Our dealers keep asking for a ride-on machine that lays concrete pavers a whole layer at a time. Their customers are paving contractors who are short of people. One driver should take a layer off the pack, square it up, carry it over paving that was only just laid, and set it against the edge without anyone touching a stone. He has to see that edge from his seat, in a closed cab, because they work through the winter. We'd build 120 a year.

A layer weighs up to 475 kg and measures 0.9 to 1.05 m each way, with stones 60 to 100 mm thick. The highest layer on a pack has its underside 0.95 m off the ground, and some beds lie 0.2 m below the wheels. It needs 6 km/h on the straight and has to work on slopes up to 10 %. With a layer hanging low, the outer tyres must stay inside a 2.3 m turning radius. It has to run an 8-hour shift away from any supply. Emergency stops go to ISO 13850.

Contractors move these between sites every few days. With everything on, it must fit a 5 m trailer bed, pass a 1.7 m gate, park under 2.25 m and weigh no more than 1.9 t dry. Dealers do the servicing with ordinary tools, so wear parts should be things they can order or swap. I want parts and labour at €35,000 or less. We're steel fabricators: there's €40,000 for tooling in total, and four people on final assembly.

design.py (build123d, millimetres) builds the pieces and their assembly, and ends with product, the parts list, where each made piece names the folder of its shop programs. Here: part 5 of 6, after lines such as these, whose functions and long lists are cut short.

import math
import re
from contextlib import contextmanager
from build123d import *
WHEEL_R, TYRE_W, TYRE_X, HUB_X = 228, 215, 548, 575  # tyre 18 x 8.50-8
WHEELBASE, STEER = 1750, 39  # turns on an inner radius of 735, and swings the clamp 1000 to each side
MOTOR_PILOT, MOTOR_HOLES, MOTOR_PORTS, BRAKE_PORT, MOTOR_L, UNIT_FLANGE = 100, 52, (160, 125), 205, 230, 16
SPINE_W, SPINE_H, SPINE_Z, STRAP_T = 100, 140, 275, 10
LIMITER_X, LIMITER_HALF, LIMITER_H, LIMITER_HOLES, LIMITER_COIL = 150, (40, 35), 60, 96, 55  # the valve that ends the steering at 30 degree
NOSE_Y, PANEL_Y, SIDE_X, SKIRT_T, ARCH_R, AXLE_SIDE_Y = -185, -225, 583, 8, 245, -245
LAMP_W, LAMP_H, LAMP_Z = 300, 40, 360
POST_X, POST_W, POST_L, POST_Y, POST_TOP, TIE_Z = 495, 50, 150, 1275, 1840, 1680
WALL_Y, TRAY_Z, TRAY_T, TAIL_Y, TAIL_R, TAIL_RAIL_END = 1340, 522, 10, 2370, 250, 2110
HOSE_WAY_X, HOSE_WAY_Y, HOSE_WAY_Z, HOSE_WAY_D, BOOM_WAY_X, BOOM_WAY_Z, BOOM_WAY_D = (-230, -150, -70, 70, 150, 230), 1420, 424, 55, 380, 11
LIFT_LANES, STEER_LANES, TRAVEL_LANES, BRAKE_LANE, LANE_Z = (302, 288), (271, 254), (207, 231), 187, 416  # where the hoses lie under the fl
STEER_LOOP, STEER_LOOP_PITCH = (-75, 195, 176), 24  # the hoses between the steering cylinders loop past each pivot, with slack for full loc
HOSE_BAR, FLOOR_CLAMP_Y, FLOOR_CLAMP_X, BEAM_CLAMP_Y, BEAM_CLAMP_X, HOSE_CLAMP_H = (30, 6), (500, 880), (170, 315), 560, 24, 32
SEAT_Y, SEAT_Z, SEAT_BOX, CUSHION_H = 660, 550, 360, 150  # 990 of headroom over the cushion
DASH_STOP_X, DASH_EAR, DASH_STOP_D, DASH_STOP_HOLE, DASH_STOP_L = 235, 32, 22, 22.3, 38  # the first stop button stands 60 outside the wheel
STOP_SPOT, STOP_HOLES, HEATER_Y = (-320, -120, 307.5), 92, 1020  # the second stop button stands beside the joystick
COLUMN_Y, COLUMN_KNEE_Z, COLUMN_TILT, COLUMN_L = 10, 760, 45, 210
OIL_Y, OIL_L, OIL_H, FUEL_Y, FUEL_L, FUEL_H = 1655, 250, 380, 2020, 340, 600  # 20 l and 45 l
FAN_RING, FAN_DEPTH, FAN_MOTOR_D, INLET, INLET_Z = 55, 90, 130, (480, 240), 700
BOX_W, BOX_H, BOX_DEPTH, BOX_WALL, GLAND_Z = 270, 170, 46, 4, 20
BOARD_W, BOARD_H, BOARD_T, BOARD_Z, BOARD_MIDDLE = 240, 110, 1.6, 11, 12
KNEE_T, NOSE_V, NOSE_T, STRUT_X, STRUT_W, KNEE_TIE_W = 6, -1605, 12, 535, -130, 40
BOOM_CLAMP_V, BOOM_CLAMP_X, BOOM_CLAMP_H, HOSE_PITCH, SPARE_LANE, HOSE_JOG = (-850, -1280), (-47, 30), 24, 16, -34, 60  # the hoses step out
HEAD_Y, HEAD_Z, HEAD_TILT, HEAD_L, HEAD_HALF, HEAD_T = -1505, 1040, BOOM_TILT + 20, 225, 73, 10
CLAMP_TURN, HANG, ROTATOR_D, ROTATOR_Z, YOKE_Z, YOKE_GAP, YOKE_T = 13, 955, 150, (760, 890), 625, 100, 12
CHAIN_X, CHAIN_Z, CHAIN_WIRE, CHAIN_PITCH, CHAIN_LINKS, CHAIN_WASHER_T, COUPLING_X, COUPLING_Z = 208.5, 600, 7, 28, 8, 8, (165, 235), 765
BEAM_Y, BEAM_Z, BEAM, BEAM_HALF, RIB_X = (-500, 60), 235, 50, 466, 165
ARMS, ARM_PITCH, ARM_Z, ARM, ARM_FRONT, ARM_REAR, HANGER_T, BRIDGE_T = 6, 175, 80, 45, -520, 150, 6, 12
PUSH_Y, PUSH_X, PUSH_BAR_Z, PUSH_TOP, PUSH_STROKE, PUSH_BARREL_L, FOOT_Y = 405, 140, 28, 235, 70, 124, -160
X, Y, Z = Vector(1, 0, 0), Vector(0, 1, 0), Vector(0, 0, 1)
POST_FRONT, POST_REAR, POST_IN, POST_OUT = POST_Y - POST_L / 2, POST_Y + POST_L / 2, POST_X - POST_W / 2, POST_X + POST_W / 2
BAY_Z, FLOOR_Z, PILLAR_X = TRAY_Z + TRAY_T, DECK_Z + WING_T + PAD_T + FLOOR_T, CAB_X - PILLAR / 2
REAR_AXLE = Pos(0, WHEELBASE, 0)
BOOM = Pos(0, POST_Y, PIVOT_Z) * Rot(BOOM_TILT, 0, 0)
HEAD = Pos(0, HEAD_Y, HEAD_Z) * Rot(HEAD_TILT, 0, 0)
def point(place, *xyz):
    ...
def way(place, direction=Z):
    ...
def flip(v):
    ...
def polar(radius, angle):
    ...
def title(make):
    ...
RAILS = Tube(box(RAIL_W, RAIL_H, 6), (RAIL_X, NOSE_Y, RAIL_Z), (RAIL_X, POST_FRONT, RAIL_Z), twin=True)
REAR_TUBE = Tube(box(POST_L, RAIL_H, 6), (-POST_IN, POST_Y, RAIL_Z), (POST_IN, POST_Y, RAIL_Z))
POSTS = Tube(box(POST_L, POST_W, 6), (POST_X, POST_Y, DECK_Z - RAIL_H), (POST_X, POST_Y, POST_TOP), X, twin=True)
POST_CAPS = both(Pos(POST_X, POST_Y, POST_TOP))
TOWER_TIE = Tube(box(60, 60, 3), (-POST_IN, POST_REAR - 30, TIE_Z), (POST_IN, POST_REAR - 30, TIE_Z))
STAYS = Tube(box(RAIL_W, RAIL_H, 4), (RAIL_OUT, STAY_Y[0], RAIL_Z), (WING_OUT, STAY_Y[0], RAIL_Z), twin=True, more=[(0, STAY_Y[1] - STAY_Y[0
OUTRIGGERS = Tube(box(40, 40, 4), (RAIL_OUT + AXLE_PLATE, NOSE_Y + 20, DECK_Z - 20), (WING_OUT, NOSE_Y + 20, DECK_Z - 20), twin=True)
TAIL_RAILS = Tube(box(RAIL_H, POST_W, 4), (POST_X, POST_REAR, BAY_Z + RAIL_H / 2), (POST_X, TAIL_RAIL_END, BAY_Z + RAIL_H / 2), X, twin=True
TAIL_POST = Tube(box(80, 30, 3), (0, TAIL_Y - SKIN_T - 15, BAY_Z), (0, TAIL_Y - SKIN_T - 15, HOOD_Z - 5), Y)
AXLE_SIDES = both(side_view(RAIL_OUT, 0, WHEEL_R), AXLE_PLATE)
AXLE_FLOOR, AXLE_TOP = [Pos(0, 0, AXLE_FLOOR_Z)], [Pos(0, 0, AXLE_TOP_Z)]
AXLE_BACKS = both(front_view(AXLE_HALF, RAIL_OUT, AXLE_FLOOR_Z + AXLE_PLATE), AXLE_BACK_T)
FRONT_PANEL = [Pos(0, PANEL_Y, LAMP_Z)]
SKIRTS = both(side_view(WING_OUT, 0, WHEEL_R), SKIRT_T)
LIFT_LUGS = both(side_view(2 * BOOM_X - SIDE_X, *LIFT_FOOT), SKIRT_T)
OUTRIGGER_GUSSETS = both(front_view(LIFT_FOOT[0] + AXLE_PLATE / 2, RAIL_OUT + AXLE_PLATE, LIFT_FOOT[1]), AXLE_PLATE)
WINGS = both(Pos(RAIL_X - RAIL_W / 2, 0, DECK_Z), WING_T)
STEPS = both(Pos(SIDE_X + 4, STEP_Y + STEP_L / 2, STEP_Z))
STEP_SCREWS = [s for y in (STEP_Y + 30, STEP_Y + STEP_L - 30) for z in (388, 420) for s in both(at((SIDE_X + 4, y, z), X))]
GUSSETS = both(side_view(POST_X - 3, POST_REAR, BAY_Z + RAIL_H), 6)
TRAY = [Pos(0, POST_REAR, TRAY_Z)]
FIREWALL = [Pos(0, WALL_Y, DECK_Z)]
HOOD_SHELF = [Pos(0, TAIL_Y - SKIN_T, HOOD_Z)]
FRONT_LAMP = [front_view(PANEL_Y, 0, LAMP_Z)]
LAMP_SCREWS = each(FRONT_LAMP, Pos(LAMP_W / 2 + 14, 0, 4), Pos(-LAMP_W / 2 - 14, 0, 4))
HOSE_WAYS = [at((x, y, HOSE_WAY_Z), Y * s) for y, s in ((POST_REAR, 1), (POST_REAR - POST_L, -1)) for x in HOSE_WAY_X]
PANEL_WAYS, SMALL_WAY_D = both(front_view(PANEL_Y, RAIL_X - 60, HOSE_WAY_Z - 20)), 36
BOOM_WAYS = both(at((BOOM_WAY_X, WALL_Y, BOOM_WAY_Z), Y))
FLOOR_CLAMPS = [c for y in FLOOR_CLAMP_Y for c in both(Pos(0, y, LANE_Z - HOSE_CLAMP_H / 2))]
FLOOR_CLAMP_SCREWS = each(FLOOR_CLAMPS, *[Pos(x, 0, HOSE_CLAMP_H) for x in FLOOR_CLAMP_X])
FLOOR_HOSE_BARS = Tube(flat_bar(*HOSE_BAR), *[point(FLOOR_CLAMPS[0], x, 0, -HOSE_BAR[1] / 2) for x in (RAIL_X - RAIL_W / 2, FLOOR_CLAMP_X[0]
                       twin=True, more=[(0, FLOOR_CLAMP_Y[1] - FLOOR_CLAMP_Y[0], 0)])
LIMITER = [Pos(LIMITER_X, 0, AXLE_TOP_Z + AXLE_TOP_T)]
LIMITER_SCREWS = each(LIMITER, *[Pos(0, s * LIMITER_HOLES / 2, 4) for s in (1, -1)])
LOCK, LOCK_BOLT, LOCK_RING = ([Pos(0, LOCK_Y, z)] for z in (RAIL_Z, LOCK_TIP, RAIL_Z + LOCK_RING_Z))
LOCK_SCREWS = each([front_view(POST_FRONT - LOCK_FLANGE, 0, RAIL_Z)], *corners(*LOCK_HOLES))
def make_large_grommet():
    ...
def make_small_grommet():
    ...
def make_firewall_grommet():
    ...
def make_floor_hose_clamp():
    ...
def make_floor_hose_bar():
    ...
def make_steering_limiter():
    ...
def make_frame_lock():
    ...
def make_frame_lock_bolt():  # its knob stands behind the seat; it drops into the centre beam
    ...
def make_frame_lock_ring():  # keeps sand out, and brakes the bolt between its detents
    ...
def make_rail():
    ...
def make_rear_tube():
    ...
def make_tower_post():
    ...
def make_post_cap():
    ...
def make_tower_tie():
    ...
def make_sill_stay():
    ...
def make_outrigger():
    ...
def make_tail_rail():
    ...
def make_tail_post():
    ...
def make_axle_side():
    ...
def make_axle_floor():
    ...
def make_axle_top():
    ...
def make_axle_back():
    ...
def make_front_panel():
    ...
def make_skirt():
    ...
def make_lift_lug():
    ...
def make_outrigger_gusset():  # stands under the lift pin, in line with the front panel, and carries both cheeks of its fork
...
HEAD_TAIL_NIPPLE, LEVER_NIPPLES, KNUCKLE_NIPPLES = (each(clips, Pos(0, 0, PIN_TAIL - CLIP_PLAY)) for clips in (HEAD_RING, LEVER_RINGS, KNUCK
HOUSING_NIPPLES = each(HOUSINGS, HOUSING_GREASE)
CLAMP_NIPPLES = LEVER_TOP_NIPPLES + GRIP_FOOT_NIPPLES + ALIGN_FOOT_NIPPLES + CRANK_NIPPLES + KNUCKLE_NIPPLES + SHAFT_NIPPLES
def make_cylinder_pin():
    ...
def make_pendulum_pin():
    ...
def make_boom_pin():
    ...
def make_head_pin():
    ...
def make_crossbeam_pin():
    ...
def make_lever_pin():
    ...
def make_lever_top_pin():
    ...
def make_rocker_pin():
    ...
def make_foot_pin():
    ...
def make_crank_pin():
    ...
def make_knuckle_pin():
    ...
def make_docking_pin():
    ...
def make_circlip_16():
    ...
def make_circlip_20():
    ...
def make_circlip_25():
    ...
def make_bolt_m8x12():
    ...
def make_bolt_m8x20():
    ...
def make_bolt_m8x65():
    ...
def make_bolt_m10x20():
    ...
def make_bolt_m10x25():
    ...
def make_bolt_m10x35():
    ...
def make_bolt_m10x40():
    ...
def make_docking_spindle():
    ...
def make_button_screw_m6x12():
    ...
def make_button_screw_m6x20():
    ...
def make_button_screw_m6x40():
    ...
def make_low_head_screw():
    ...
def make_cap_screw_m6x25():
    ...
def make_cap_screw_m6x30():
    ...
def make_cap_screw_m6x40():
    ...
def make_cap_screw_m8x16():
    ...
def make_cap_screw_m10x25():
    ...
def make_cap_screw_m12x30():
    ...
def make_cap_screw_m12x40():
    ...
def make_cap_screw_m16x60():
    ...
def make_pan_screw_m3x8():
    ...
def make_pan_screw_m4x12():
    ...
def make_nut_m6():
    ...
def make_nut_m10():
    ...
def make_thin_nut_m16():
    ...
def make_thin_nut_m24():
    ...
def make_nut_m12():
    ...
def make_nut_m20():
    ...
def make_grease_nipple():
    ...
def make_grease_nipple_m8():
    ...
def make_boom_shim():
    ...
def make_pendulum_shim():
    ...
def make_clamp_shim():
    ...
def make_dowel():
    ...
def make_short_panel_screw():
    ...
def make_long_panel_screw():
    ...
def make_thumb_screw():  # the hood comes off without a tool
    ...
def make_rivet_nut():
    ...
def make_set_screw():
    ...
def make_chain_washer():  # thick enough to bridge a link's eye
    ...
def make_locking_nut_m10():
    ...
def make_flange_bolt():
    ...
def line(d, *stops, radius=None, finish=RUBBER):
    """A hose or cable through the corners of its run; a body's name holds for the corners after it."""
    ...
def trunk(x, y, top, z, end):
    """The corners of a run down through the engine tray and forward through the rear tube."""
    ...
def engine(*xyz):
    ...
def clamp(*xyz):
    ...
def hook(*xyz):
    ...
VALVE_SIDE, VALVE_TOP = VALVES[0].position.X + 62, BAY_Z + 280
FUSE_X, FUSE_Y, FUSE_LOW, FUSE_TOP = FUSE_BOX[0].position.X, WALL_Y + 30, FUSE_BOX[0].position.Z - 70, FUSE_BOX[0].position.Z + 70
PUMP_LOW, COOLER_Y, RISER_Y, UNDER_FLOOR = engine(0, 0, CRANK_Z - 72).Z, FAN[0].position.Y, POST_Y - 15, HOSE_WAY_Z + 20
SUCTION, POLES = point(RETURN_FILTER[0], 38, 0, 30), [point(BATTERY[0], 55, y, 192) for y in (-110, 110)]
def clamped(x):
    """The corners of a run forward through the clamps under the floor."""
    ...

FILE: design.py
def lay_engine_lines():
    line(45, point(AIR_FILTER[0], -140, 0, 80), (-80, WALL_Y + 80, 995), engine(-120, -190, 430))
    line(30, engine(0, 240, 460), engine(0, 272, 460), (60, COOLER_Y - 45, 1065), (60, COOLER_Y, 1065))
    line(30, engine(68, 240, 108), engine(68, 272, 108), (140, COOLER_Y - 40, 650), (140, COOLER_Y, 650))
    line(10, point(COOLANT_TANK[0], 0, -35, 95), (100, 1600, 1205), (110, 2100, 1205), (110, COOLER_Y - 40, 1105), (110, COOLER_Y, 1105), radius=30)
    for k in range(2):  # fuel and its return; heater
        inlet = engine(-120, 54 + 12 * k, 328)
        line(8, point(FUEL_PICKUP[0], 38, 12 * k - 6, 8), (-150, FUEL_Y + 12 * k - 6, 1169), (-150, inlet.Y, 1020), (-150, inlet.Y, inlet.Z), inlet)
        x = HOSE_WAY_X[2] + 20 * k - 10
        line(16, engine(20 * k - 75, -235, 392), (20 * k - 35, 1570, 964), (x, 1475, 930), (x, 1475, 810), *trunk(x, HOSE_WAY_Y, 740, HOSE_WAY_Z - 6, HEATER_Y), (x, HEATER_Y, FLOOR_Z))
    suction, delivery = point(GEAR_PUMP[0], -42, 0, 28), point(GEAR_PUMP[0], 0, 38, 28)
    line(25, SUCTION, (-180, OIL_Y, SUCTION.Z), (-180, 1440, suction.Z), (-110, suction.Y, suction.Z), suction)
    line(16, point(RETURN_FILTER[0], 27, -27, 5), (-270, 1590, 946), (-130, 1590, 946), (-130, 1510, 790), point(PUMP[0], -56, 48, 40))
    line(16, point(RETURN_FILTER[0], 27, 27, 5), (-270, 1720, 946), (-162, 1720, 946), (-162, 1515, 700), point(PUMP[0], -56, -42, 35))  # charge pump
    line(16, delivery, delivery + Z * 90, (-30, 1420, 870), (-322, 1420, 870), (-322, 1420, VALVE_TOP))
    line(16, (-322, 1455, VALVE_TOP), (-322, 1455, 1100), (-195, 1700, 1100), (-195, COOLER_Y, 1100))
    line(16, (-195, COOLER_Y, 1060), (-195, 1780, 1060), point(RETURN_FILTER[0], 0, 0, 119), point(RETURN_FILTER[0], 0, 0, 60))


def lay_travel_and_steering_hoses():
    def to_motor(lane, motor):
        return *clamped(lane), (motor, 245, LANE_Z), (motor, 130, 355), (motor, 0, 355), (motor, 0, WHEEL_R + 48)

    for s in (1, -1):
        for k, port in enumerate(MOTOR_PORTS):
            x, y, z = s * (HOSE_WAY_X[4] - 10 + 20 * k), 1502 + 30 * k, 600 - 24 * k
            line(19, (40 + 14 * s, y, PUMP_LOW), (40 + 14 * s, y, z), *trunk(x, HOSE_WAY_Y + 22 * k, z, HOSE_WAY_Z, 1150), *to_motor(s * TRAVEL_LANES[k], s * (MOTOR_X - port)))
        x = s * HOSE_WAY_X[4]  # charge oil releases the brakes
        line(10, (40 + 30 * s, 1412, PUMP_LOW), (40 + 30 * s, 1412, 624), *trunk(x, HOSE_WAY_Y - 20, 624, HOSE_WAY_Z + 16, 1060), *to_motor(s * BRAKE_LANE, s * (MOTOR_X - BRAKE_PORT)))

    def column(x, z=UNDER_FLOOR):
        return (x, COLUMN_Y, z), COLUMN_KNEE + X * x, point(STEERING_UNIT[0], x, 0, 0)

    for k, lane in enumerate(STEER_LANES):
        x, z = HOSE_WAY_X[0] - 8 + 16 * k, 590 + 20 * k
        line(13, (VALVE_SIDE, HOSE_WAY_Y - 20, z), *trunk(x, HOSE_WAY_Y - 20, z, HOSE_WAY_Z + 8, 1100), (-lane, 1000, HOSE_WAY_Z + 8), *clamped(-lane), (-lane, 390, UNDER_FLOOR),
             (20 * k - 30, 200 + 25 * k, UNDER_FLOOR), *column(20 * k - 30), radius=42)
    lane, (side, back) = SPINE_Z - (SPINE_H + HOSE_CLAMP_H) / 2, LIMITER_HALF
    loops = [Vector(STEER_LOOP) + (X + Y) * STEER_LOOP_PITCH * k for k in range(2)]
    for k in range(2):  # the steering unit feeds the cylinders through the limit valve
        top, front, rear = FRONT_RAM.port(0, k, Z), FRONT_RAM.port(0, k, -Z), REAR_RAM.port(0, 1 - k, -Z)
        x, z, across = LIMITER_X + 24 - 48 * k, UNDER_FLOOR + 8 - 18 * k, HOSE_PITCH * (k - 0.5)
        line(13, (LIMITER_X - side, COLUMN_Y, z), *column(30 - 20 * k, z), radius=42)
        line(13, "front steering barrel", top, (top.X, top.Y, UNDER_FLOOR), "chassis", (x, 120 + 40 * k, UNDER_FLOOR), (x, back, UNDER_FLOOR), radius=42)
        ahead, behind = loops[k], point(REAR_AXLE * Rot(0, 0, 180), loops[1 - k])
        line(13, "front steering barrel", front, (front.X, front.Y, ahead.Z), "centre beam", ahead, (across, 480, lane), (across, WHEELBASE - 480, lane), behind,
             "rear steering barrel", (rear.X, rear.Y, behind.Z), rear, radius=50)


def along_boom(x):
    """The corners of a run through the clamps on one side of the boom."""
    out = x + math.copysign(HOSE_JOG, x)
    return [point(BOOM, *spot, HOSE_W) for spot in ((x, -15), (x, -480), (out, BOOM_CLAMP_V[0] + 70), (out, BOOM_CLAMP_V[1] - 60))]

def lay_boom_hoses():
    for side, s in enumerate((1, -1)):
        def mirrored(*xyz):
            return Vector(*xyz) if s > 0 else flip(Vector(*xyz))

        for k in range(2):  # lift cylinders
            y, z = HOSE_WAY_Y + (25 if s > 0 else 0), (660 if s > 0 else 610) - 20 * k
            way_out, port = Vector(LIFT_LANES[::s][k], PANEL_Y, PANEL_WAYS[0].position.Z), LIFT_RAM.port(side, k, -X * s)
            riser = port - X * s * (42 + 14 * k)
            line(11, (VALVE_SIDE, y, z), *trunk(HOSE_WAY_X[-1] * s + 8 - 16 * k, y, z, LANE_Z, 1170), mirrored(way_out.X, 1020, LANE_Z),
                 mirrored(way_out.X, -130, LANE_Z), mirrored(way_out + Y * 40), mirrored(way_out - Y * (51 - 7 * s + 14 * s * k)), mirrored(440, -268 + 7 * s - 14 * s * k, 500),
                 f"{('left', 'right')[side]} lift barrel", riser - Z * 110, riser, port)
        for k, port in enumerate(ROTATOR_PORTS):  # turning, aligning and gripping
            step = HOSE_PITCH * (k - 1)
            x, z = BOOM_WAY_X - step, BOOM_WAY_Z - step * (s > 0)
            start = Vector(step - 400, 1452, VALVE_TOP) if s > 0 else Vector(-x, 1422, VALVE_TOP)
            across = [(start.X, start.Y, z), (x, start.Y, z)] if s > 0 else [(start.X, start.Y, z)]
            end = mirrored(point(ROTATOR[0], port))
            line(13, start, *across, mirrored(x, RISER_Y, z), mirrored(x, RISER_Y, 1600), "boom", *along_boom(s * x), mirrored(point(BOOM, x + HOSE_JOG, NOSE_V, -75)),
                 *[mirrored(point(LEFT_STRUT[0], along, -32.5, step)) for along in (160, LEFT_STRUT.length - 90)],
                 mirrored(point(HEAD, 12, HEAD_L + 30, 8 + step)), mirrored(point(HEAD, 12, 150, 8 + step)), mirrored(point(HEAD, 20, 20, 50 + step)),
                 "rotator", end + Z * (65 + step), end, radius=70)
    lane = BOOM_WAY_X + SPARE_LANE  # the rotator's leak oil
    line(10, point(RETURN_FILTER[0], -20, 0, 60), point(RETURN_FILTER[0], -20, 0, 255), (BOOM_WAY_X + 20, OIL_Y - 160, BOOM_WAY_Z + 26), (BOOM_WAY_X - 20, WALL_Y, BOOM_WAY_Z + 26),
         (lane, RISER_Y, BOOM_WAY_Z + 26), (lane, RISER_Y, 1600), "boom", *along_boom(lane),
         point(BOOM, lane + HOSE_JOG, NOSE_V, -75), point(LEFT_STRUT[0], 220, -45, -48), point(LEFT_STRUT[0], LEFT_STRUT.length - 160, -10, -46), point(ROTATOR[0], 85, 305, 20), point(ROTATOR[0], 75, 305, -110),
         point(ROTATOR[0], 55, 175, -110), "rotator", point(ROTATOR[0], 25, 125, -5), point(ROTATOR[0], 25, 50, -5), point(ROTATOR[0], 25, 50, ROTATOR_Z[1] - HANG), radius=70)


def lay_clamp_hoses():
    for s in (1, -1):
        for k, x in enumerate(COUPLING_X):
            neck, port = polar(62, 45 + 30 * k), s * (10 + 20 * k)
            line(13, "rotator shaft", hook(s * neck.X, neck.Y, 745), hook(s * (95 - 45 * k), 75 + 60 * k, 745), "clamp", hook(s * x, 60 + 50 * k, COUPLING_Z),
                 hook(s * x, 20 - YOKE_OUT, COUPLING_Z), radius=70)
            line(19, "clamp", hook(s * x, -YOKE_OUT - 74, COUPLING_Z), hook(s * x, -190, COUPLING_Z), clamp(s * (x - 85), -480, COUPLING_Z - 10),
                 clamp(s * (x - 105), -610, 560), clamp(port, BEAM_Y[0] - 50, 340),
                 clamp(port, BEAM_Y[0] - 50, BEAM_LOW - 45), radius=350)
            # From the valve on from cylinder to cylinder
            chain = range(ARMS // 2, ARMS) if s > 0 else range(ARMS // 2 - 1, -1, -1)
            first = GRIP_RAM.port(chain[0], k, -CX * s)
            line(10, "clamp", clamp(s * (22 + 12 * k), BEAM_Y[0] + 24, 165 + 20 * k), first - CX * s * (56 - 12 * k), f"grip {chain[0] + 1} barrel", first)
            for a, b in zip(chain, chain[1:]):
                start, end = GRIP_RAM.port(a, k, CX * s), GRIP_RAM.port(b, k, -CX * s)
                line(10, f"grip {a + 1} barrel", start, start + CX * s * 25, (start + end) / 2 + Z * 16, f"grip {b + 1} barrel", end - CX * s * 25, end, radius=120)
            port = ALIGN_RAM.port((1 - s) // 2, k, -CY)
            line(10, "clamp", clamp(s * (8 + 12 * k), BEAM_Y[0] + 24, 135), clamp(s * (8 + 12 * k), -170, 135), clamp(s * (8 + 12 * k), -62 - 13 * k, 180),
                 f"{('left', 'right')[s < 0]} aligning barrel", port - CY * (61 + 13 * k), port)
    for k, port in enumerate(point(PUSH_BARREL[0], port) for port in PUSH_PORTS):
        x = 12 * k - 6
        line(10, "clamp", clamp(x, BEAM_Y[0] + 24, 120), clamp(x, -300, 120), clamp(x, -100, ARM_Z), clamp(x + 36, 140, ARM_Z), clamp(x + 36, 140, 300),
             clamp(x + 36, 200, 470), f"arm {PUSH_ARM + 1}", clamp(0, PUSH_Y - 72 + 12 * k, 360), port - CY * (45 - 12 * k), port, radius=90)


def lay_cables():
    def gland(k):
        inside = point(GLANDS[k], 0, 0, BOARD_SEAT.position.Y + (BOARD_H - BOX_H) / 2)
        return inside, point(GLANDS[k], 0, 0, 70 + 14 * (k % 2))

    def hanging(k, z):
        """From a gland down in front of the suction hose."""
        return *gland(k), (gland(k)[0].X, WALL_Y + 10, 780), (gland(k)[0].X, WALL_Y + 10, z)

    def fuses(k):
        return (FUSE_X - 40 + 16 * k, FUSE_Y, FUSE_LOW)

    red = "#b3261e rubber"
    line(12, POLES[0], POLES[0] + Z * 110, (300, 1445, 900), (-150, 1445, 905), (-270, 1462, 910), (-283, 1385, 930), (FUSE_X + 55, 1385, 930), finish=red)
    line(12, (FUSE_X + 55, 1385, 990), (-280, 1385, 990), (-270, 1500, 1010), (-150, 1600, 1030), (-200, 1780, 1000), engine(-240, -180, 250), engine(-190, -180, 250), finish=red)
    line(12, POLES[1], POLES[1] + Z * 60, engine(220, -200, 212), engine(120, -200, 212))
    line(10, POLES[1] + X * 9 - Z * 8, POLES[1] + X * 48 - Z * 8, point(BATTERY[0], 103, 185, 110), point(BATTERY[0], 70, 185, 0))  # earth strap to the frame
    line(8, (FUSE_X + 55, 1385, 960), (-275, 1385, 960), (-262, 1500, 975), (-150, 1560, 985), (-130, 1600, 965), engine(-120, -225, 320))  # starter, glow plugs, fuel solenoid
    line(8, engine(-190, -120, 250), engine(-220, -120, 250), engine(-215, -120, 460), engine(-100, -120, 545), engine(160, -60, 545), engine(200, 60, 440), engine(170, 80, 356), finish=red)
    line(10, *gland(0), (fuses(5)[0], FUSE_Y - 10, gland(0)[1].Z), (fuses(5)[0], FUSE_Y - 10, FUSE_LOW))
    line(10, *gland(1), (-150, 1440, 830), point(PUMP[0], -150, 85, 108), point(PUMP[0], -40, 85, 108))
    line(10, *gland(2), (gland(2)[0].X, WALL_Y + GLAND_Z, 790), (-260, WALL_Y + GLAND_Z, 770), (-270, 1510, 770), (-345, 1510, 782), point(VALVES[0], 0, 68, 250))
    # The limit valve's coils, and from its junction box the sensors of both lift cylinders
    x, low, junction = HOSE_WAY_X[5], HOSE_WAY_Y - 28, point(LIMITER[0], LIMITER_HALF[0] + LIMITER_COIL - 20, 0, LIMITER_H - 12)
    line(10, *hanging(3, 600), (x - 40, WALL_Y + 12, 600), *trunk(x, low, 580, HOSE_WAY_Z + 8, 1100), (STEER_LANES[0], 1000, HOSE_WAY_Z + 8), *clamped(STEER_LANES[0]),
         (STEER_LANES[0], 390, junction.Z), (STEER_LANES[0] + 20, 140, junction.Z), junction + Y * 70, junction + Y * 25)
    for side, s in enumerate((1, -1)):
        start, way_out = junction + X * 10 * s, PANEL_WAYS[side].position + Z * 11
        plug = point(LIFT_RAM.barrels[side], LIFT_RAM.floor - 30, 0, s * LIFT_RAM.tube / 2)
        line(6, start - Y * 25, start - Y * (70 - 10 * s), (way_out.X, -120, junction.Z), way_out + Y * 40, way_out - Y * 22, (s * 370, -240, 500), (s * 440, -208, 495),
             f"{('left', 'right')[side]} lift barrel", plug - X * s * 30 - Z * 90, plug - X * s * 30, plug)
    x = HOSE_WAY_X[3]
    line(10, *hanging(4, 635), (x - 50, WALL_Y + 14, 635), *trunk(x - 8, low, 635, HOSE_WAY_Z + 8, 600), (45, 330, HOSE_WAY_Z + 42), (0, 250, HOSE_WAY_Z + 42), (0, COLUMN_Y + 70, HOSE_WAY_Z + 42),
         (0, COLUMN_Y + 70, 700), point(DASH[0], 0, 80, -90), point(DASH[0], 0, 80, 4), radius=32)
    line(8, fuses(1), (fuses(1)[0], FUSE_Y - 18, 541), (x - 52, FUSE_Y - 18, 541), *trunk(x - 12, low + 48, 541, HOSE_WAY_Z - 6, 600), (33, 330, HOSE_WAY_Z + 32),
         (0, 250, HOSE_WAY_Z + 32), (0, COLUMN_Y + 60, HOSE_WAY_Z + 32), (0, COLUMN_Y + 60, 700), point(DASH[0], 0, 70, -90), point(DASH[0], 0, 70, 4), radius=32)  # key and switches
    back = SEAT_Y + SEAT_BOX / 2 + 30
    line(10, *hanging(5, 652), (x - 34, WALL_Y + 12, 652), *trunk(x + 8, low, 652, HOSE_WAY_Z + 8, back + 80), (x, back, HOSE_WAY_Z + 8), (x, back, SEAT_Z + 40), point(SEAT[0], x, 155, 40))
    line(8, point(SEAT[0], -160, 0, 40), point(SEAT[0], -290, 0, 40), point(SEAT[0], -280, -190, 200), point(SEAT[0], -280, -190, 285))
    line(6, point(SEAT[0], -160, 20, 40), point(SEAT[0], -310, 20, 40), point(STOP_BUTTON[0], 0, -110, 36), point(STOP_BUTTON[0], 0, -30, 36))
    line(6, point(DASH_STOP[0], 0, 0, -DASH_STOP_L), point(DASH[0], DASH_STOP_X, 0, -62), point(DASH[0], 21, 74, -62), point(DASH[0], 21, 74, 4))  # on to the key
    sensor = point(FRONT_RAM.barrels[0], FRONT_RAM.floor - 12, 0, FRONT_RAM.tube / 2)
    line(6, "front steering barrel", sensor, sensor + Z * 160, "chassis", (0, 170, HOSE_WAY_Z + 52), (0, COLUMN_Y + 80, HOSE_WAY_Z + 52), (0, COLUMN_Y + 80, 700),
         point(DASH[0], 0, 88, -90), point(DASH[0], 0, 88, 4), radius=20)
    line(6, (FUSE_X + 48, FUSE_Y, FUSE_TOP), (FUSE_X + 48, FUSE_Y, 1090), point(HORN[0], -80, 0, 20), point(HORN[0], -40, 0, 20))
    for s, pedal in zip((1, -1), PEDALS):
        line(6, point(pedal, -35, -30, 20), (18 * s, COLUMN_Y + 70, FLOOR_Z + 20), (18 * s, COLUMN_Y + 70, 700), point(DASH[0], 16 * s, 80, -90), point(DASH[0], 16 * s, 80, 4))
    motor = point(FAN[0], -FAN_MOTOR_D / 2, 0, FAN_DEPTH - 12)
    line(8, fuses(0), (fuses(0)[0], FUSE_Y, 840), (-460, FUSE_Y + 20, 840), (-462, 2205, 840), (-218, 2205, 840), (-198, motor.Y, motor.Z), motor, radius=25)  # the fan's, 2 x 2.5 mm2
    line(6, fuses(2), (fuses(2)[0], FUSE_Y - 18, 550), (-120, FUSE_Y - 18, 550), *trunk(HOSE_WAY_X[2], low, 550, HOSE_WAY_Z + 12, HEATER_Y + 18), (HOSE_WAY_X[2], HEATER_Y + 18, FLOOR_Z))
    line(6, fuses(3), (fuses(3)[0], FUSE_Y - 18, 562), (20, FUSE_Y - 18, 562), *trunk(x, low + 20, 562, HOSE_WAY_Z - 8, -130), (x, -150, LAMP_Z), point(FRONT_LAMP[0], x, 0, -35))
    lamps, lane = [point(lamp, 75, 0, 40) + way(BOOM, Y) * 32 for lamp in WORK_LAMPS[:2]], -BOOM_WAY_X - SPARE_LANE

    def riser(x, y):
        return (x, FUSE_Y, FUSE_TOP), (x, FUSE_Y, BOOM_WAY_Z - 16), (x, y, BOOM_WAY_Z - 16)

    line(6, *riser(lane, RISER_Y), (lane, RISER_Y, 1600), "boom", *along_boom(lane), lamps[1] + way(BOOM, Y) * 60, lamps[1], radius=40)
    line(6, "boom", point(WORK_LAMPS[1], 25, 0, 30), point(WORK_LAMPS[0], 25, 0, 30))
    line(6, *riser(-BOOM_WAY_X, RISER_Y - 22), (-BOOM_WAY_X, RISER_Y - 22, TIE_Z - 70), point(WORK_LAMPS[2], 75, 70, 40), point(WORK_LAMPS[2], 75, 32, 40))
    line(6, *riser(-BOOM_WAY_X - 32, RISER_Y), (-POST_IN + 20, RISER_Y, 1500), point(BEACON_POLES[0], 17, 110, 0), point(BEACON[0], 17, 0, -35))


for lay in (lay_engine_lines, lay_travel_and_steering_hoses, lay_boom_hoses, lay_clamp_hoses, lay_cables):
    lay()

# ---------------------------------------------------------------- Keeping track of copies, joins and the order of assembly

COPIES, BODIES, JOINS, ORDER, JOINTS, LOOPS = {}, {"chassis": []}, [], [], [], []
BENCH = [(ORDER, "chassis")]
OUT = "outward"


def copies(make, places):
    piece = make()
    for k, place in enumerate(places, 1):
        COPIES[id(place)] = (f"{title(make)}-{k}", copy := place * piece, copy.bounding_box(optimal=False))
    return [COPIES[id(place)][1] for place in places]


def name(place):
    return COPIES[id(place)][0]


def touch(a, b, gap=0.7):
    (_, first, p), (_, second, q) = COPIES[id(a)], COPIES[id(b)]
    return all(u <= v + gap for u, v in zip((*p.min, *q.min), (*q.max, *p.max))) and first.distance_to(second) < gap


def moves(source, travel):
    """The way in of a step: from a direction, or along a list of moves from its place outward."""
    return {"path": source} if isinstance(source, list) else {"from": source, "travel": travel}


def put(places, source=None, body=None, travel=None, singly=False, **joins):
    """Steps for these copies, from source (their own z, if left out), each joined to those of the partners that it touches."""
    steps, default = BENCH[-1]
    ways = {}
    for k, place in enumerate(places):
        side = X * math.copysign(1, COPIES[id(place)][2].center().X)
        direction = way(place) if source is None else side if source is OUT else source
        ways.setdefault(k if singly or isinstance(source, list) else tuple(round(v, 5) for v in direction), (direction, []))[1].append(place)
        owner = body or default
        BODIES.setdefault(owner if isinstance(owner, str) else owner[k % len(owner)], []).append(name(place))
        JOINS.extend([name(place), name(other), kind] for kind, others in joins.items() for other in others if touch(place, other))
    for direction, group in ways.values():
        length = 0 if isinstance(direction, list) else max(sum(abs(a * b) for a, b in zip(direction, COPIES[id(p)][2].size)) for p in group)
        steps.append({"put": [name(p) for p in group], **moves(direction, travel or round(min(length, 150) + 15))})


@contextmanager
def aside(group, source, travel=None, body=None):
    """What is put inside is built on a bench, and then fitted as one."""
    BENCH.append(([], body or BENCH[-1][1]))
    yield
    steps = BENCH.pop()[0]
    BENCH[-1][0].extend([{"group": group, "steps": steps}, {"put": ["@" + group], **moves(source, travel)}])


def joint(label, kind, on, moves, place, axis, **words):
    JOINTS.append({"name": label, "type": kind, "on": on, "moves": moves, "at": place.position, "axis": axis, **words})


def fit_ram(ram, k, label, on, drives, source, travel=None):
    """A cylinder goes in as one unit; it swings on its foot, and its rod's eye closes a loop."""
    barrel, piston = ram.barrels[k], ram.rods[k]
    BODIES.update({f"{label} barrel": [name(barrel)], f"{label} rod": [name(piston)]})
    BENCH[-1][0].append({"put": [name(barrel), name(piston)], **moves(source, travel)})
    joint(f"{label} swing", "hinge", on, f"{label} barrel", barrel, way(barrel))
    joint(f"{label} stroke", "slide", f"{label} barrel", f"{label} rod", barrel, way(barrel, X), range=[-ram.out, ram.stroke - ram.out])
    LOOPS.append({"between": [f"{label} rod", drives], "at": piston.position, "axis": way(piston)})


def fit_unit(places, bodies, source, travel, **joins):
    """The parts of one bought unit, in one step."""
    for place, body in zip(places, bodies):
        BODIES.setdefault(body, []).append(name(place))
    JOINS.extend([name(place), name(other), kind] for kind, others in joins.items() for place in places for other in others if touch(place, other))
    BENCH[-1][0].append({"put": [name(p) for p in places], **moves(source, travel)})


def fit_pins(pins, clips, body=None, nipples=(), shims=(), reach=10):
    put(pins, body=body, travel=round(max(max(COPIES[id(p)][2].size) for p in pins) + 5))
    put(shims, body=body, travel=reach)
    put(clips, body=body, travel=10, snap=pins)
    put(nipples, body=body, travel=10)


def sides(label):
    return [f"left {label}", f"right {label}"]


if __name__ == "__main__":
    assembly = Compound(children=[
        *copies(make_rail, RAILS),  # Rail
        *copies(make_rear_tube, REAR_TUBE),  # Rear tube
        *copies(make_tower_post, POSTS),  # Tower post
        *copies(make_post_cap, POST_CAPS),  # Post cap
        *copies(make_tower_tie, TOWER_TIE),  # Tower tie
        *copies(make_sill_stay, STAYS),  # Sill stay
        *copies(make_outrigger, OUTRIGGERS),  # Outrigger
        *copies(make_tail_rail, TAIL_RAILS),  # Tail rail
        *copies(make_tail_post, TAIL_POST),  # Tail post
        *copies(make_axle_side, AXLE_SIDES),  # Axle side
        *copies(make_axle_floor, AXLE_FLOOR),  # Axle floor
        *copies(make_axle_top, AXLE_TOP),  # Axle top
        *copies(make_axle_back, AXLE_BACKS),  # Axle back
        *copies(make_front_panel, FRONT_PANEL),  # Front panel
        *copies(make_skirt, SKIRTS),  # Skirt
        *copies(make_lift_lug, LIFT_LUGS),  # Lift lug
        *copies(make_outrigger_gusset, OUTRIGGER_GUSSETS),  # Outrigger gusset
        *copies(make_wing, WINGS),  # Wing
        *copies(make_step, STEPS),  # Step
        *copies(make_gusset, GUSSETS),  # Gusset
        *copies(make_engine_tray, TRAY),  # Engine tray
        *copies(make_firewall, FIREWALL),  # Firewall
        *copies(make_hood_shelf, HOOD_SHELF),  # Hood shelf
        *copies(make_front_lamp, FRONT_LAMP),  # Front lamp
        *copies(make_large_grommet, HOSE_WAYS),  # Large grommet
        *copies(make_small_grommet, PANEL_WAYS + FLOOR_WAYS),  # Small grommet
        *copies(make_firewall_grommet, BOOM_WAYS),  # Firewall grommet
        *copies(make_floor_hose_bar, FLOOR_HOSE_BARS),  # Floor hose bar
        *copies(make_floor_hose_clamp, FLOOR_CLAMPS),  # Floor hose clamp
        *copies(make_steering_limiter, LIMITER),  # Steering limiter
        *copies(make_frame_lock, LOCK),  # Frame lock
        *copies(make_frame_lock_bolt, LOCK_BOLT),  # Frame lock bolt
        *copies(make_frame_lock_ring, LOCK_RING),  # Frame lock ring
        *copies(make_centre_beam, SPINE),  # Centre beam
        *copies(make_beam_hose_clamp, BEAM_CLAMPS),  # Beam hose clamp
        *copies(make_beam_strap, SPINE_STRAPS),  # Beam strap
        *copies(make_pivot_housing, HOUSINGS),  # Pivot housing
        *copies(make_bearing_cup, CUPS),  # Bearing cup
        *copies(make_bearing_cone, CONES),  # Bearing cone
        *copies(make_pivot_seal, PIVOT_SEALS),  # Pivot seal
        *copies(make_pivot_spacer, SPACERS),  # Pivot spacer
        *copies(make_pivot_sleeve, SLEEVES),  # Pivot sleeve
        *copies(make_kingpin, KINGPINS),  # Kingpin
        *copies(make_thrust_washer, THRUST_WASHERS),  # Thrust washer
        *copies(make_disc_spring, DISC_SPRINGS),  # Disc spring
        *copies(make_lock_nut, LOCK_NUTS),  # Lock nut
        *copies(make_steering_lug, STEER_LUGS),  # Steering lug
        *copies(make_front_steering_barrel, FRONT_RAM.barrels),  # Front steering barrel
        *copies(make_front_steering_rod, FRONT_RAM.rods),  # Front steering rod
        *copies(make_rear_steering_barrel, REAR_RAM.barrels),  # Rear steering barrel
        *copies(make_rear_steering_rod, REAR_RAM.rods),  # Rear steering rod
        *copies(make_tie_stud, TIE_STUDS),  # Tie stud
        *copies(make_tie_rod, TIE_ROD),  # Tie rod
        *copies(make_rod_end, TIE_EYES),  # Rod end
        *copies(make_rear_axle_block, REAR_BLOCK),  # Rear axle block
        *copies(make_lashing_eye, LASHING_EYES),  # Lashing eye
        *copies(make_rear_axle_top, REAR_TOP),  # Rear axle top
        *copies(make_rear_axle_floor, REAR_FLOOR),  # Rear axle floor
        *copies(make_droop_stop, DROOP_STOPS),  # Droop stop
        *copies(make_rear_axle_cheek, REAR_CHEEKS),  # Rear axle cheek
        *copies(make_wheel_carrier, CARRIERS),  # Wheel carrier
        *copies(make_carrier_bush, CARRIER_BUSHES),  # Carrier bush
        *copies(make_pendulum_spring, BUFFERS),  # Pendulum spring
        *copies(make_spring_seat, BUFFER_SEATS),  # Spring seat
        *copies(make_wheel_motor, MOTORS),  # Wheel motor
        *copies(make_motor_hub, MOTOR_SHAFTS),  # Motor hub
        *copies(make_stub_axle, STUBS),  # Stub axle
        *copies(make_rear_hub, HUBS),  # Rear hub
        *copies(make_rim, RIMS),  # Rim
        *copies(make_tyre, TYRES),  # Tyre
        *copies(make_cab_pad, CAB_PADS + FLOOR_PADS),  # Cab pad
        *copies(make_floor_rib, FLOOR_RIBS),  # Floor rib
        *copies(make_cab_floor, CAB_FLOOR),  # Cab floor
        *copies(make_front_pillar, A_PILLARS),  # Front pillar
        *copies(make_door_pillar, B_PILLARS),  # Door pillar
        *copies(make_rear_pillar, C_PILLARS),  # Rear pillar
        *copies(make_roof_rail, ROOF_RAILS),  # Roof rail
        *copies(make_header, HEADERS),  # Header
        *copies(make_screen_sill, SCREEN_SILL),  # Screen sill
        *copies(make_screen_bar, SCREEN_BAR),  # Screen bar

        *copies(make_lower_screen, LOWER_SCREEN),  # Lower screen
        *copies(make_upper_screen, UPPER_SCREEN),  # Upper screen
        *copies(make_rear_pane, REAR_PANE),  # Rear pane
        *copies(make_side_pane, SIDE_PANES),  # Side pane
        *copies(make_rear_wall, REAR_WALL),  # Rear wall
        *copies(make_side_panel, SIDE_PANELS),  # Side panel
        *copies(make_cab_roof, CAB_ROOF),  # Cab roof
        *copies(make_seat_base, SEAT_BASE),  # Seat base
        *copies(make_seat, SEAT),  # Seat
        *copies(make_joystick, JOYSTICK),  # Joystick
        *copies(make_stop_button, STOP_BUTTON),  # Stop button
        *copies(make_column_post, COLUMN_POST),  # Column post
        *copies(make_column_stay, COLUMN_STAY),  # Column stay
        *copies(make_column_neck, COLUMN_NECK),  # Column neck
        *copies(make_dash_plate, DASH),  # Dash plate
        *copies(make_steering_unit, STEERING_UNIT),  # Steering unit
        *copies(make_steering_shaft, STEERING_SHAFT),  # Steering shaft
        *copies(make_steering_wheel, STEERING_WHEEL),  # Steering wheel
        *copies(make_instruments, INSTRUMENTS),  # Instruments
        *copies(make_dash_stop_button, DASH_STOP),  # Dash stop button
        *copies(make_panel_nut, DASH_STOP_NUT),  # Panel nut
        *copies(make_pedal, PEDALS),  # Pedal
        *copies(make_heater, HEATER),  # Heater
        *copies(make_extinguisher, EXTINGUISHER),  # Extinguisher
        *copies(make_left_mirror_arm, LEFT_MIRROR_ARM),  # Left mirror arm
        *copies(make_right_mirror_arm, RIGHT_MIRROR_ARM),  # Right mirror arm
        *copies(make_mirror, MIRRORS),  # Mirror
        *copies(make_door_hoop, DOOR_HOOPS),  # Door hoop
        *copies(make_door_stile, DOOR_STILES),  # Door stile
        *copies(make_door_belt, DOOR_BELTS),  # Door belt
        *copies(make_door_skin, DOOR_SKINS),  # Door skin
        *copies(make_door_pane, DOOR_PANES),  # Door pane
        *copies(make_door_handle, DOOR_HANDLES),  # Door handle
        *copies(make_door_seal, DOOR_SEALS),  # Door seal
        *copies(make_door_tab, DOOR_TABS),  # Door tab
        *copies(make_door_latch, DOOR_LATCHES),  # Door latch
        *copies(make_striker, STRIKERS),  # Striker
        *copies(make_hinge_leaf, HINGE_LEAVES),  # Hinge leaf
        *copies(make_hinge_knuckle, HINGE_KNUCKLES),  # Hinge knuckle
        *copies(make_door_keeper, KEEPERS),  # Door keeper
        *copies(make_door_holder, DOOR_HOLDERS),  # Door holder
        *copies(make_engine, ENGINE),  # Engine
        *copies(make_engine_mount, ENGINE_MOUNTS),  # Engine mount
        *copies(make_travel_pump, PUMP),  # Travel pump
        *copies(make_gear_pump, GEAR_PUMP),  # Gear pump
        *copies(make_radiator, RADIATOR),  # Radiator
        *copies(make_cooler_buffer, COOLER_BUFFERS),  # Cooler buffer
        *copies(make_duct_side, DUCT_SIDES),  # Duct side
        *copies(make_duct_top, DUCT_TOP),  # Duct top
        *copies(make_fan, FAN),  # Fan
        *copies(make_valve_block, VALVES),  # Valve block
        *copies(make_silencer, SILENCER),  # Silencer
        *copies(make_tailpipe, TAILPIPES),  # Tailpipe
        *copies(make_horn, HORN),  # Horn
        *copies(make_battery, BATTERY),  # Battery
        *copies(make_battery_stop, BATTERY_STOPS),  # Battery stop
        *copies(make_battery_strap, BATTERY_STRAP),  # Battery strap
        *copies(make_air_filter, AIR_FILTER),  # Air filter
        *copies(make_coolant_tank, COOLANT_TANK),  # Coolant tank
        *copies(make_control_box, CONTROL_BOX),  # Control box
        *copies(make_control_box_lid, BOX_LID),  # Control box lid
        *copies(make_control_board, BOARD),  # Control board
        *copies(make_gland, GLANDS),  # Gland
        *copies(make_fuse_box, FUSE_BOX),  # Fuse box
        *copies(make_oil_tank_base, OIL_BASE),  # Oil tank base
        *copies(make_oil_tank_wall, OIL_WALLS),  # Oil tank wall
        *copies(make_oil_tank_lid, OIL_LID),  # Oil tank lid
        *copies(make_fuel_tank_base, FUEL_BASE),  # Fuel tank base
        *copies(make_fuel_tank_wall, FUEL_WALLS),  # Fuel tank wall
        *copies(make_fuel_tank_lid, FUEL_LID),  # Fuel tank lid
        *copies(make_tank_neck, TANK_NECKS + FILLER_NECKS),  # Tank neck
        *copies(make_return_filter, RETURN_FILTER),  # Return filter
        *copies(make_fuel_pickup, FUEL_PICKUP),  # Fuel pickup
        *copies(make_filler_pipe, FILLER_PIPE),  # Filler pipe
        *copies(make_drain_boss, DRAIN_BOSSES),  # Drain boss
        *copies(make_drain_plug, DRAIN_PLUGS),  # Drain plug
        *copies(make_oil_cap, OIL_CAP),  # Oil cap
        *copies(make_fuel_cap, FUEL_CAP),  # Fuel cap
        *copies(make_left_bonnet_skin, LEFT_SKIN),  # Left bonnet skin
        *copies(make_right_bonnet_skin, RIGHT_SKIN),  # Right bonnet skin
        *copies(make_hood, HOOD),  # Hood
        *copies(make_beacon_pole, BEACON_POLES),  # Beacon pole
        *copies(make_beacon, BEACON),  # Beacon
        *copies(make_boom_beam, BOOM_BEAMS),  # Boom beam
        *copies(make_boom_tie, BOOM_TIE),  # Boom tie
        *copies(make_boom_hose_bar, BOOM_HOSE_BARS),  # Boom hose bar
        *copies(make_boom_hose_clamp, BOOM_CLAMPS),  # Boom hose clamp
        *copies(make_arch_leg, ARCH_LEGS),  # Arch leg
        *copies(make_arch_top, ARCH_TOP),  # Arch top
        *copies(make_boom_chord, CHORDS),  # Boom chord
        *copies(make_knee_tie, KNEE_TIE),  # Knee tie
        *copies(make_knee_plate, KNEES),  # Knee plate
        *copies(make_knee_web, KNEE_WEBS),  # Knee web
        *copies(make_nose_plate, NOSES),  # Nose plate
        *copies(make_boom_boss, BOOM_BOSSES),  # Boom boss
        *copies(make_boom_bush, BOOM_BUSHES),  # Boom bush
        *copies(make_left_strut, LEFT_STRUT),  # Left strut
        *copies(make_right_strut, RIGHT_STRUT),  # Right strut
        *copies(make_hose_guard, HOSE_GUARDS),  # Hose guard
        *copies(make_left_stay, LEFT_STAY),  # Left stay
        *copies(make_right_stay, RIGHT_STAY),  # Right stay
        *copies(make_head_back, HEAD_BACK),  # Head back
        *copies(make_head_cheek, HEAD_CHEEKS),  # Head cheek
        *copies(make_head_top, HEAD_TOP),  # Head top
        *copies(make_guard_spacer, GUARD_SPACERS),  # Guard spacer
        *copies(make_head_guard, HEAD_GUARD),  # Head guard
        *copies(make_upper_visor_boss, UPPER_BOSSES),  # Upper visor boss
        *copies(make_lower_visor_boss, LOWER_BOSSES),  # Lower visor boss
        *copies(make_crown_visor_boss, CROWN_BOSSES),  # Crown visor boss
        *copies(make_visor, VISOR),  # Visor
        *copies(make_roof, ROOF),  # Roof
        *copies(make_front_roof_trim, FRONT_TRIM),  # Front roof trim
        *copies(make_rear_roof_trim, REAR_TRIM),  # Rear roof trim
        *copies(make_roof_spacer, ROOF_SPACERS),  # Roof spacer
        *copies(make_work_lamp, WORK_LAMPS),  # Work lamp
        *copies(make_lift_barrel, LIFT_RAM.barrels),  # Lift barrel
        *copies(make_lift_rod, LIFT_RAM.rods),  # Lift rod
        *copies(make_rotator, ROTATOR),  # Rotator
        *copies(make_rotator_shaft, ROTATOR_SHAFT),  # Rotator shaft
        *copies(make_crossbeam_plate, YOKES),  # Crossbeam plate
        *copies(make_crossbeam_spacer, YOKE_SPACERS),  # Crossbeam spacer
        *copies(make_hose_bracket, HOSE_BRACKETS),  # Hose bracket
        *copies(make_quick_coupling, COUPLINGS),  # Quick coupling
        *copies(make_chain, CHAINS),  # Chain
        *copies(make_front_beam, FRONT_BEAM),  # Front beam
        *copies(make_crush_sleeve, CRUSH_SLEEVES),  # Crush sleeve
        *copies(make_rear_beam, REAR_BEAM),  # Rear beam
        *copies(make_clamp_rib, RIBS),  # Clamp rib
        *copies(make_hanger_rail, HANGER_RAILS),  # Hanger rail
        *copies(make_chain_slider, SLIDERS),  # Chain slider
        *copies(make_hanger_tie, HANGER_TIES),  # Hanger tie
        *copies(make_beam_ear, EARS),  # Beam ear
        *copies(make_outer_tube, OUTER_TUBES),  # Outer tube
        *copies(make_mouth_collar, MOUTH_COLLARS),  # Mouth collar
        *copies(make_front_hanger, FRONT_HANGERS),  # Front hanger
        *copies(make_arm_bridge, ARM_BRIDGES),  # Arm bridge
        *copies(make_rear_hanger, REAR_HANGERS),  # Rear hanger
        *copies(make_tie_bar, TIE_BAR),  # Tie bar
        *copies(make_aligning_lug, ALIGN_LUGS),  # Aligning lug
        *copies(make_lug_spacer, ALIGN_SPACER),  # Lug spacer
        *copies(make_foot_sleeve, FOOT_SLEEVES),  # Foot sleeve
        *copies(make_height_screw, FEET),  # Height screw
        *copies(make_clamp_valve, MANIFOLD),  # Clamp valve
        *copies(make_jaw_lever, LEVERS),  # Jaw lever
        *copies(make_lever_bush, LEVER_BUSHES),  # Lever bush
        *copies(make_jaw_holder, HOLDERS),  # Jaw holder
        *copies(make_jaw_post, JAW_POSTS),  # Jaw post
        *copies(make_moving_jaw, JAWS),  # Moving jaw
        *copies(make_end_jaw, END_JAWS),  # End jaw
        *copies(make_jaw_strap, JAW_STRAPS + UPPER_STRAPS + PLAIN_STRAPS),  # Jaw strap
        *copies(make_linking_strip, LINK_STRIP),  # Linking strip
        *copies(make_grip_barrel, GRIP_RAM.barrels),  # Grip barrel
        *copies(make_grip_rod, GRIP_RAM.rods),  # Grip rod
        *copies(make_spring_cup, SPRING_CUPS),  # Spring cup
        *copies(make_die_spring, DIE_SPRINGS),  # Die spring
        *copies(make_spring_plunger, PLUNGERS),  # Spring plunger
        *copies(make_spindle_collar, COLLARS),  # Spindle collar
        *copies(make_collar_pin, COLLAR_PINS),  # Collar pin
        *copies(make_adjusting_screw, ADJUSTERS),  # Adjusting screw
        *copies(make_spindle, SPINDLES),  # Spindle
        *copies(make_spindle_nut, SPINDLE_NUTS),  # Spindle nut
        *copies(make_inner_tube, INNER_TUBES),  # Inner tube
        *copies(make_fixed_holder, FIXED_HOLDERS),  # Fixed holder
        *copies(make_holder_cheek, HOLDER_CHEEKS),  # Holder cheek
        *copies(make_fixed_post, FIXED_POSTS),  # Fixed post
        *copies(make_fixed_jaw, FIXED_JAWS),  # Fixed jaw
        *copies(make_docking_bracket, DOCK_BRACKETS),  # Docking bracket
        *copies(make_docking_bow, DOCK_BOWS),  # Docking bow
        *copies(make_docking_spindle, DOCK_SPINDLES),  # Docking spindle
        *copies(make_docking_roller, DOCK_ROLLERS),  # Docking roller
        *copies(make_push_plate, PUSH_PLATE),  # Push plate
        *copies(make_push_guide, PUSH_GUIDE),  # Push guide
        *copies(make_push_bush, PUSH_BUSHES),  # Push bush
        *copies(make_push_bar, PUSH_BAR),  # Push bar
        *copies(make_push_rod, PUSH_RODS),  # Push rod
        *copies(make_push_spring, PUSH_SPRINGS),  # Push spring
        *copies(make_push_bow, PUSH_BOW),  # Push bow
        *copies(make_push_barrel, PUSH_BARREL),  # Push barrel
        *copies(make_push_piston, PUSH_PISTON),  # Push piston
        *copies(make_side_shaft, SIDE_SHAFTS),  # Side shaft
        *copies(make_side_axle, SIDE_AXLES),  # Side axle
        *copies(make_shaft_bush, SHAFT_BUSHES + ROCKER_BUSHES),  # Shaft bush
        *copies(make_axle_cap, AXLE_CAPS),  # Axle cap
        *copies(make_side_arm, SIDE_ARMS),  # Side arm
        *copies(make_side_brace, SIDE_BRACES),  # Side brace
        *copies(make_side_crank, CRANKS),  # Side crank
        *copies(make_crank_bush, CRANK_BUSHES),  # Crank bush
        *copies(make_side_rocker, ROCKERS),  # Side rocker
        *copies(make_rocker_hub, ROCKER_HUBS),  # Rocker hub
        *copies(make_side_link, LINKS),  # Side link
        *copies(make_link_bush, LINK_BUSHES),  # Link bush
        *copies(make_link_stud, LINK_STUDS),  # Link stud
        *copies(make_carrier_bar, CARRIER_BARS),  # Carrier bar
        *copies(make_pressure_rail, C_RAILS),  # Pressure rail
        *copies(make_rail_rod, RAIL_RODS),  # Rail rod
        *copies(make_rod_plate, ROD_PLATES),  # Rod plate
        *copies(make_fork_plate, FORK_PLATES),  # Fork plate
        *copies(make_roller_fork, ROLLER_FORKS),  # Roller fork
        *copies(make_pressure_roller, ROLLERS),  # Pressure roller
        *copies(make_aligning_barrel, ALIGN_RAM.barrels),  # Aligning barrel
        *copies(make_aligning_rod, ALIGN_RAM.rods),  # Aligning rod

        *copies(make_cylinder_pin, STEER_PINS + LIFT_PINS),  # Cylinder pin
        *copies(make_pendulum_pin, PENDULUM_PINS),  # Pendulum pin
        *copies(make_boom_pin, BOOM_PINS),  # Boom pin
        *copies(make_head_pin, HEAD_PIN),  # Head pin
        *copies(make_crossbeam_pin, YOKE_PIN),  # Crossbeam pin
        *copies(make_lever_pin, LEVER_PINS),  # Lever pin
        *copies(make_lever_top_pin, LEVER_TOP_PINS),  # Lever top pin
        *copies(make_rocker_pin, ROCKER_PINS),  # Rocker pin
        *copies(make_foot_pin, GRIP_FOOT_PINS + ALIGN_FOOT_PINS),  # Foot pin
        *copies(make_crank_pin, CRANK_PINS),  # Crank pin
        *copies(make_knuckle_pin, KNUCKLE_PINS),  # Knuckle pin
        *copies(make_docking_pin, DOCK_PINS),  # Docking pin
        *copies(make_circlip_16, LEVER_RINGS + LEVER_TOP_RINGS + ROCKER_RINGS + GRIP_FOOT_RINGS + ALIGN_FOOT_RINGS + CRANK_RINGS + KNUCKLE_RINGS + DOCK_RINGS),  # Circlip 16
        *copies(make_circlip_20, STEER_RINGS + LIFT_RINGS + PENDULUM_RINGS),  # Circlip 20
        *copies(make_circlip_25, BOOM_RINGS + HEAD_RING + YOKE_RING + TIE_RINGS),  # Circlip 25
        *copies(make_boom_shim, BOOM_SHIMS + BOOM_END_SHIMS + HEAD_SHIM + YOKE_SHIM),  # Boom shim
        *copies(make_pendulum_shim, CARRIER_SHIMS + PENDULUM_END_SHIMS + STEER_SHIMS + LIFT_SHIMS),  # Pendulum shim
        *copies(make_clamp_shim, LEVER_SHIMS + LEVER_TOP_SHIMS + ROCKER_SHIMS + GRIP_FOOT_SHIMS + ALIGN_FOOT_SHIMS + CRANK_SHIMS + KNUCKLE_SHIMS + DOCK_SHIMS),  # Clamp shim
        *copies(make_grease_nipple, STEER_NIPPLES + LIFT_NIPPLES + BOOM_NIPPLES + HEAD_NIPPLES + HEAD_TAIL_NIPPLE + YOKE_NIPPLE + HOUSING_NIPPLES + CARRIER_NIPPLES + CLAMP_NIPPLES),  # Grease nipple
        *copies(make_grease_nipple_m8, LEVER_NIPPLES + ROCKER_NIPPLES),  # Grease nipple M8
        *copies(make_rivet_nut, CHASSIS_RIVETS + CAB_RIVETS + BOOM_RIVETS + ARM_RIVETS),  # Rivet nut
        *copies(make_button_screw_m6x12, FAN_SCREWS + PUSH_BARREL_SCREWS + STOP_SCREWS + MIRROR_CAP_SCREWS),  # Button screw M6x12
        *copies(make_button_screw_m6x20, LAMP_SCREWS + SEAT_SCREWS + DASH_SCREWS + FLOOR_SCREWS + WALL_SCREWS + WORK_LAMP_SCREWS + CARRIER_SCREWS + LIMITER_SCREWS),  # Button screw M6x20
        *copies(make_short_panel_screw, POST_SKIN_SCREWS + VISOR_SCREWS + LATCH_SCREWS),  # Short panel screw
        *copies(make_long_panel_screw, CAB_ROOF_SCREWS + RAIL_SKIN_SCREWS + TAIL_SCREWS + TAB_SCREWS),  # Long panel screw
        *copies(make_nut_m6, TAB_NUTS),  # Nut M6
        *copies(make_thumb_screw, HOOD_SCREWS),  # Thumb screw
        *copies(make_set_screw, MIRROR_SCREWS),  # Set screw
        *copies(make_roof_washer, ROOF_WASHERS),  # Roof washer
        *copies(make_button_screw_m6x40, ROOF_SCREWS),  # Button screw M6x40
        *copies(make_low_head_screw, NUT_SCREWS),  # Low head screw
        *copies(make_cap_screw_m6x25, PUSH_PLATE_SCREWS + PUSH_GUIDE_SCREWS),  # Cap screw M6x25
        *copies(make_cap_screw_m6x30, HOSE_BAR_SCREWS),  # Cap screw M6x30
        *copies(make_cap_screw_m6x40, FLOOR_CLAMP_SCREWS + BEAM_CLAMP_SCREWS + TIE_CLAMP_SCREWS),  # Cap screw M6x40
        *copies(make_cap_screw_m8x16, BAY_SCREWS + TANK_SCREWS + PUSH_ROD_SCREWS + LOCK_SCREWS),  # Cap screw M8x16
        *copies(make_cap_screw_m10x25, GEAR_PUMP_SCREWS),  # Cap screw M10x25
        *copies(make_cap_screw_m12x30, MOTOR_SCREWS + PUMP_SCREWS),  # Cap screw M12x30
        *copies(make_cap_screw_m12x40, HUB_SCREWS),  # Cap screw M12x40
        *copies(make_cap_screw_m16x60, BUFFER_SCREWS),  # Cap screw M16x60
        *copies(make_bolt_m8x12, STEP_SCREWS + COOLER_TOP_SCREWS),  # Bolt M8x12
        *copies(make_bolt_m8x20, AXLE_CAP_SCREWS + PUSH_BOW_SCREWS + COOLER_FOOT_SCREWS),  # Bolt M8x20
        *copies(make_bolt_m8x65, BEAM_BOLTS),  # Bolt M8x65
        *copies(make_bolt_m10x20, ENGINE_SCREWS + SLIDER_SCREWS),  # Bolt M10x20
        *copies(make_bolt_m10x25, CHAIN_TOP_BOLTS + CHAIN_FOOT_BOLTS),  # Bolt M10x25
        *copies(make_bolt_m10x35, CAB_SCREWS),  # Bolt M10x35
        *copies(make_chain_washer, CHAIN_TOP_WASHERS + CHAIN_FOOT_WASHERS),  # Chain washer
        *copies(make_locking_nut_m10, CAB_NUTS),  # Locking nut M10
        *copies(make_bolt_m10x40, GUARD_SCREWS),  # Bolt M10x40
        *copies(make_wheel_bolt, WHEEL_BOLTS),  # Wheel bolt
        *copies(make_flange_bolt, JAW_SCREWS + FIXED_SCREWS),  # Flange bolt
        *copies(make_nut_m12, WHEEL_NUT + PUSH_NUT),  # Nut M12
        *copies(make_nut_m10, FORK_NUTS),  # Nut M10
        *copies(make_thin_nut_m16, RAIL_NUTS + OUTER_NUTS + INNER_NUTS + DOCK_BOW_NUTS + DOCK_UPPER_NUTS + DOCK_LOWER_NUTS + BUFFER_NUTS),  # Thin nut M16
        *copies(make_thin_nut_m24, TIE_NUTS),  # Thin nut M24
        *copies(make_nut_m20, FOOT_NUTS),  # Nut M20
        *copies(make_dowel, ROLLER_PINS + KINGPIN_DOWELS),  # Dowel
        *copies(make_pan_screw_m3x8, BOARD_SCREWS),  # Pan screw M3x8
        *copies(make_pan_screw_m4x12, LID_SCREWS),  # Pan screw M4x12
    ])

    # The chassis is MAG welded in a jig
    put(REAR_TUBE, Z)
    put(RAILS, -Y, weld=REAR_TUBE)
    put(POSTS, OUT, weld=REAR_TUBE)
    put(POST_CAPS, Z, weld=POSTS)
    put(TOWER_TIE, Y, weld=POSTS)
    put(FIREWALL, Y, weld=POSTS + REAR_TUBE)
    put(AXLE_TOP, Z, weld=RAILS)
    put(AXLE_SIDES, OUT, weld=RAILS)
    put(AXLE_FLOOR, -Z, weld=AXLE_SIDES)
    put(TIE_STUDS[:1], -Z, weld=AXLE_FLOOR)
    put(AXLE_BACKS, Y, weld=AXLE_SIDES + AXLE_FLOOR)
    put(STEER_LUGS[:2], Y, weld=AXLE_BACKS)
    put(STAYS, OUT, weld=RAILS)
    put(OUTRIGGERS, OUT, weld=AXLE_SIDES)
    put(OUTRIGGER_GUSSETS, OUT, weld=AXLE_SIDES)
    put(LIFT_LUGS, -Y, weld=OUTRIGGERS + OUTRIGGER_GUSSETS)
    put(SKIRTS, OUT, weld=STAYS + OUTRIGGERS + OUTRIGGER_GUSSETS)
    put(FLOOR_HOSE_BARS, Z, weld=RAILS)
    put(WINGS, Z, weld=RAILS + SKIRTS + STAYS + OUTRIGGERS)
    put(FRONT_PANEL, -Y, weld=AXLE_SIDES + AXLE_FLOOR)
    put(TRAY, Y, weld=POSTS)
    put(TAIL_RAILS, Z, weld=POSTS + TRAY)
    put(GUSSETS, Y, weld=POSTS + TAIL_RAILS)
    put(TAIL_POST, Z, weld=TRAY)
    put(DUCT_SIDES, Z, weld=TRAY)
    put(DUCT_TOP, -Y, weld=DUCT_SIDES + TAIL_POST)
    put(HOOD_SHELF, -Y, weld=TAIL_POST)
    put(BATTERY_STOPS, Z, weld=TRAY)
    put(BEACON_POLES, Y, weld=POSTS)
    put(CHASSIS_RIVETS, travel=18, singly=True, crimp=FRONT_PANEL + FIREWALL + TOWER_TIE + TAIL_RAILS + TAIL_POST + HOOD_SHELF)
    put(HOSE_WAYS + PANEL_WAYS + BOOM_WAYS, travel=12, press=REAR_TUBE + FRONT_PANEL + FIREWALL)
    fit_unit(LOCK + LOCK_RING + LOCK_BOLT, ["chassis", "chassis", "frame lock"], -Y, 100)
    for places in (LOCK_SCREWS, LIMITER, LIMITER_SCREWS, FLOOR_CLAMPS, FLOOR_CLAMP_SCREWS):
        put(places)

    # Centre beam, rear axle and steering
    def fit_kingpin(k, body):
        put(KINGPIN_DOWELS[k:k + 1], body=body, press=AXLE_TOP + REAR_TOP)
        put(KINGPINS[k:k + 1], body=body, travel=300)
        for places in (SLEEVES, THRUST_WASHERS, DISC_SPRINGS, LOCK_NUTS):
            put(places[k:k + 1], body=body, travel=60)
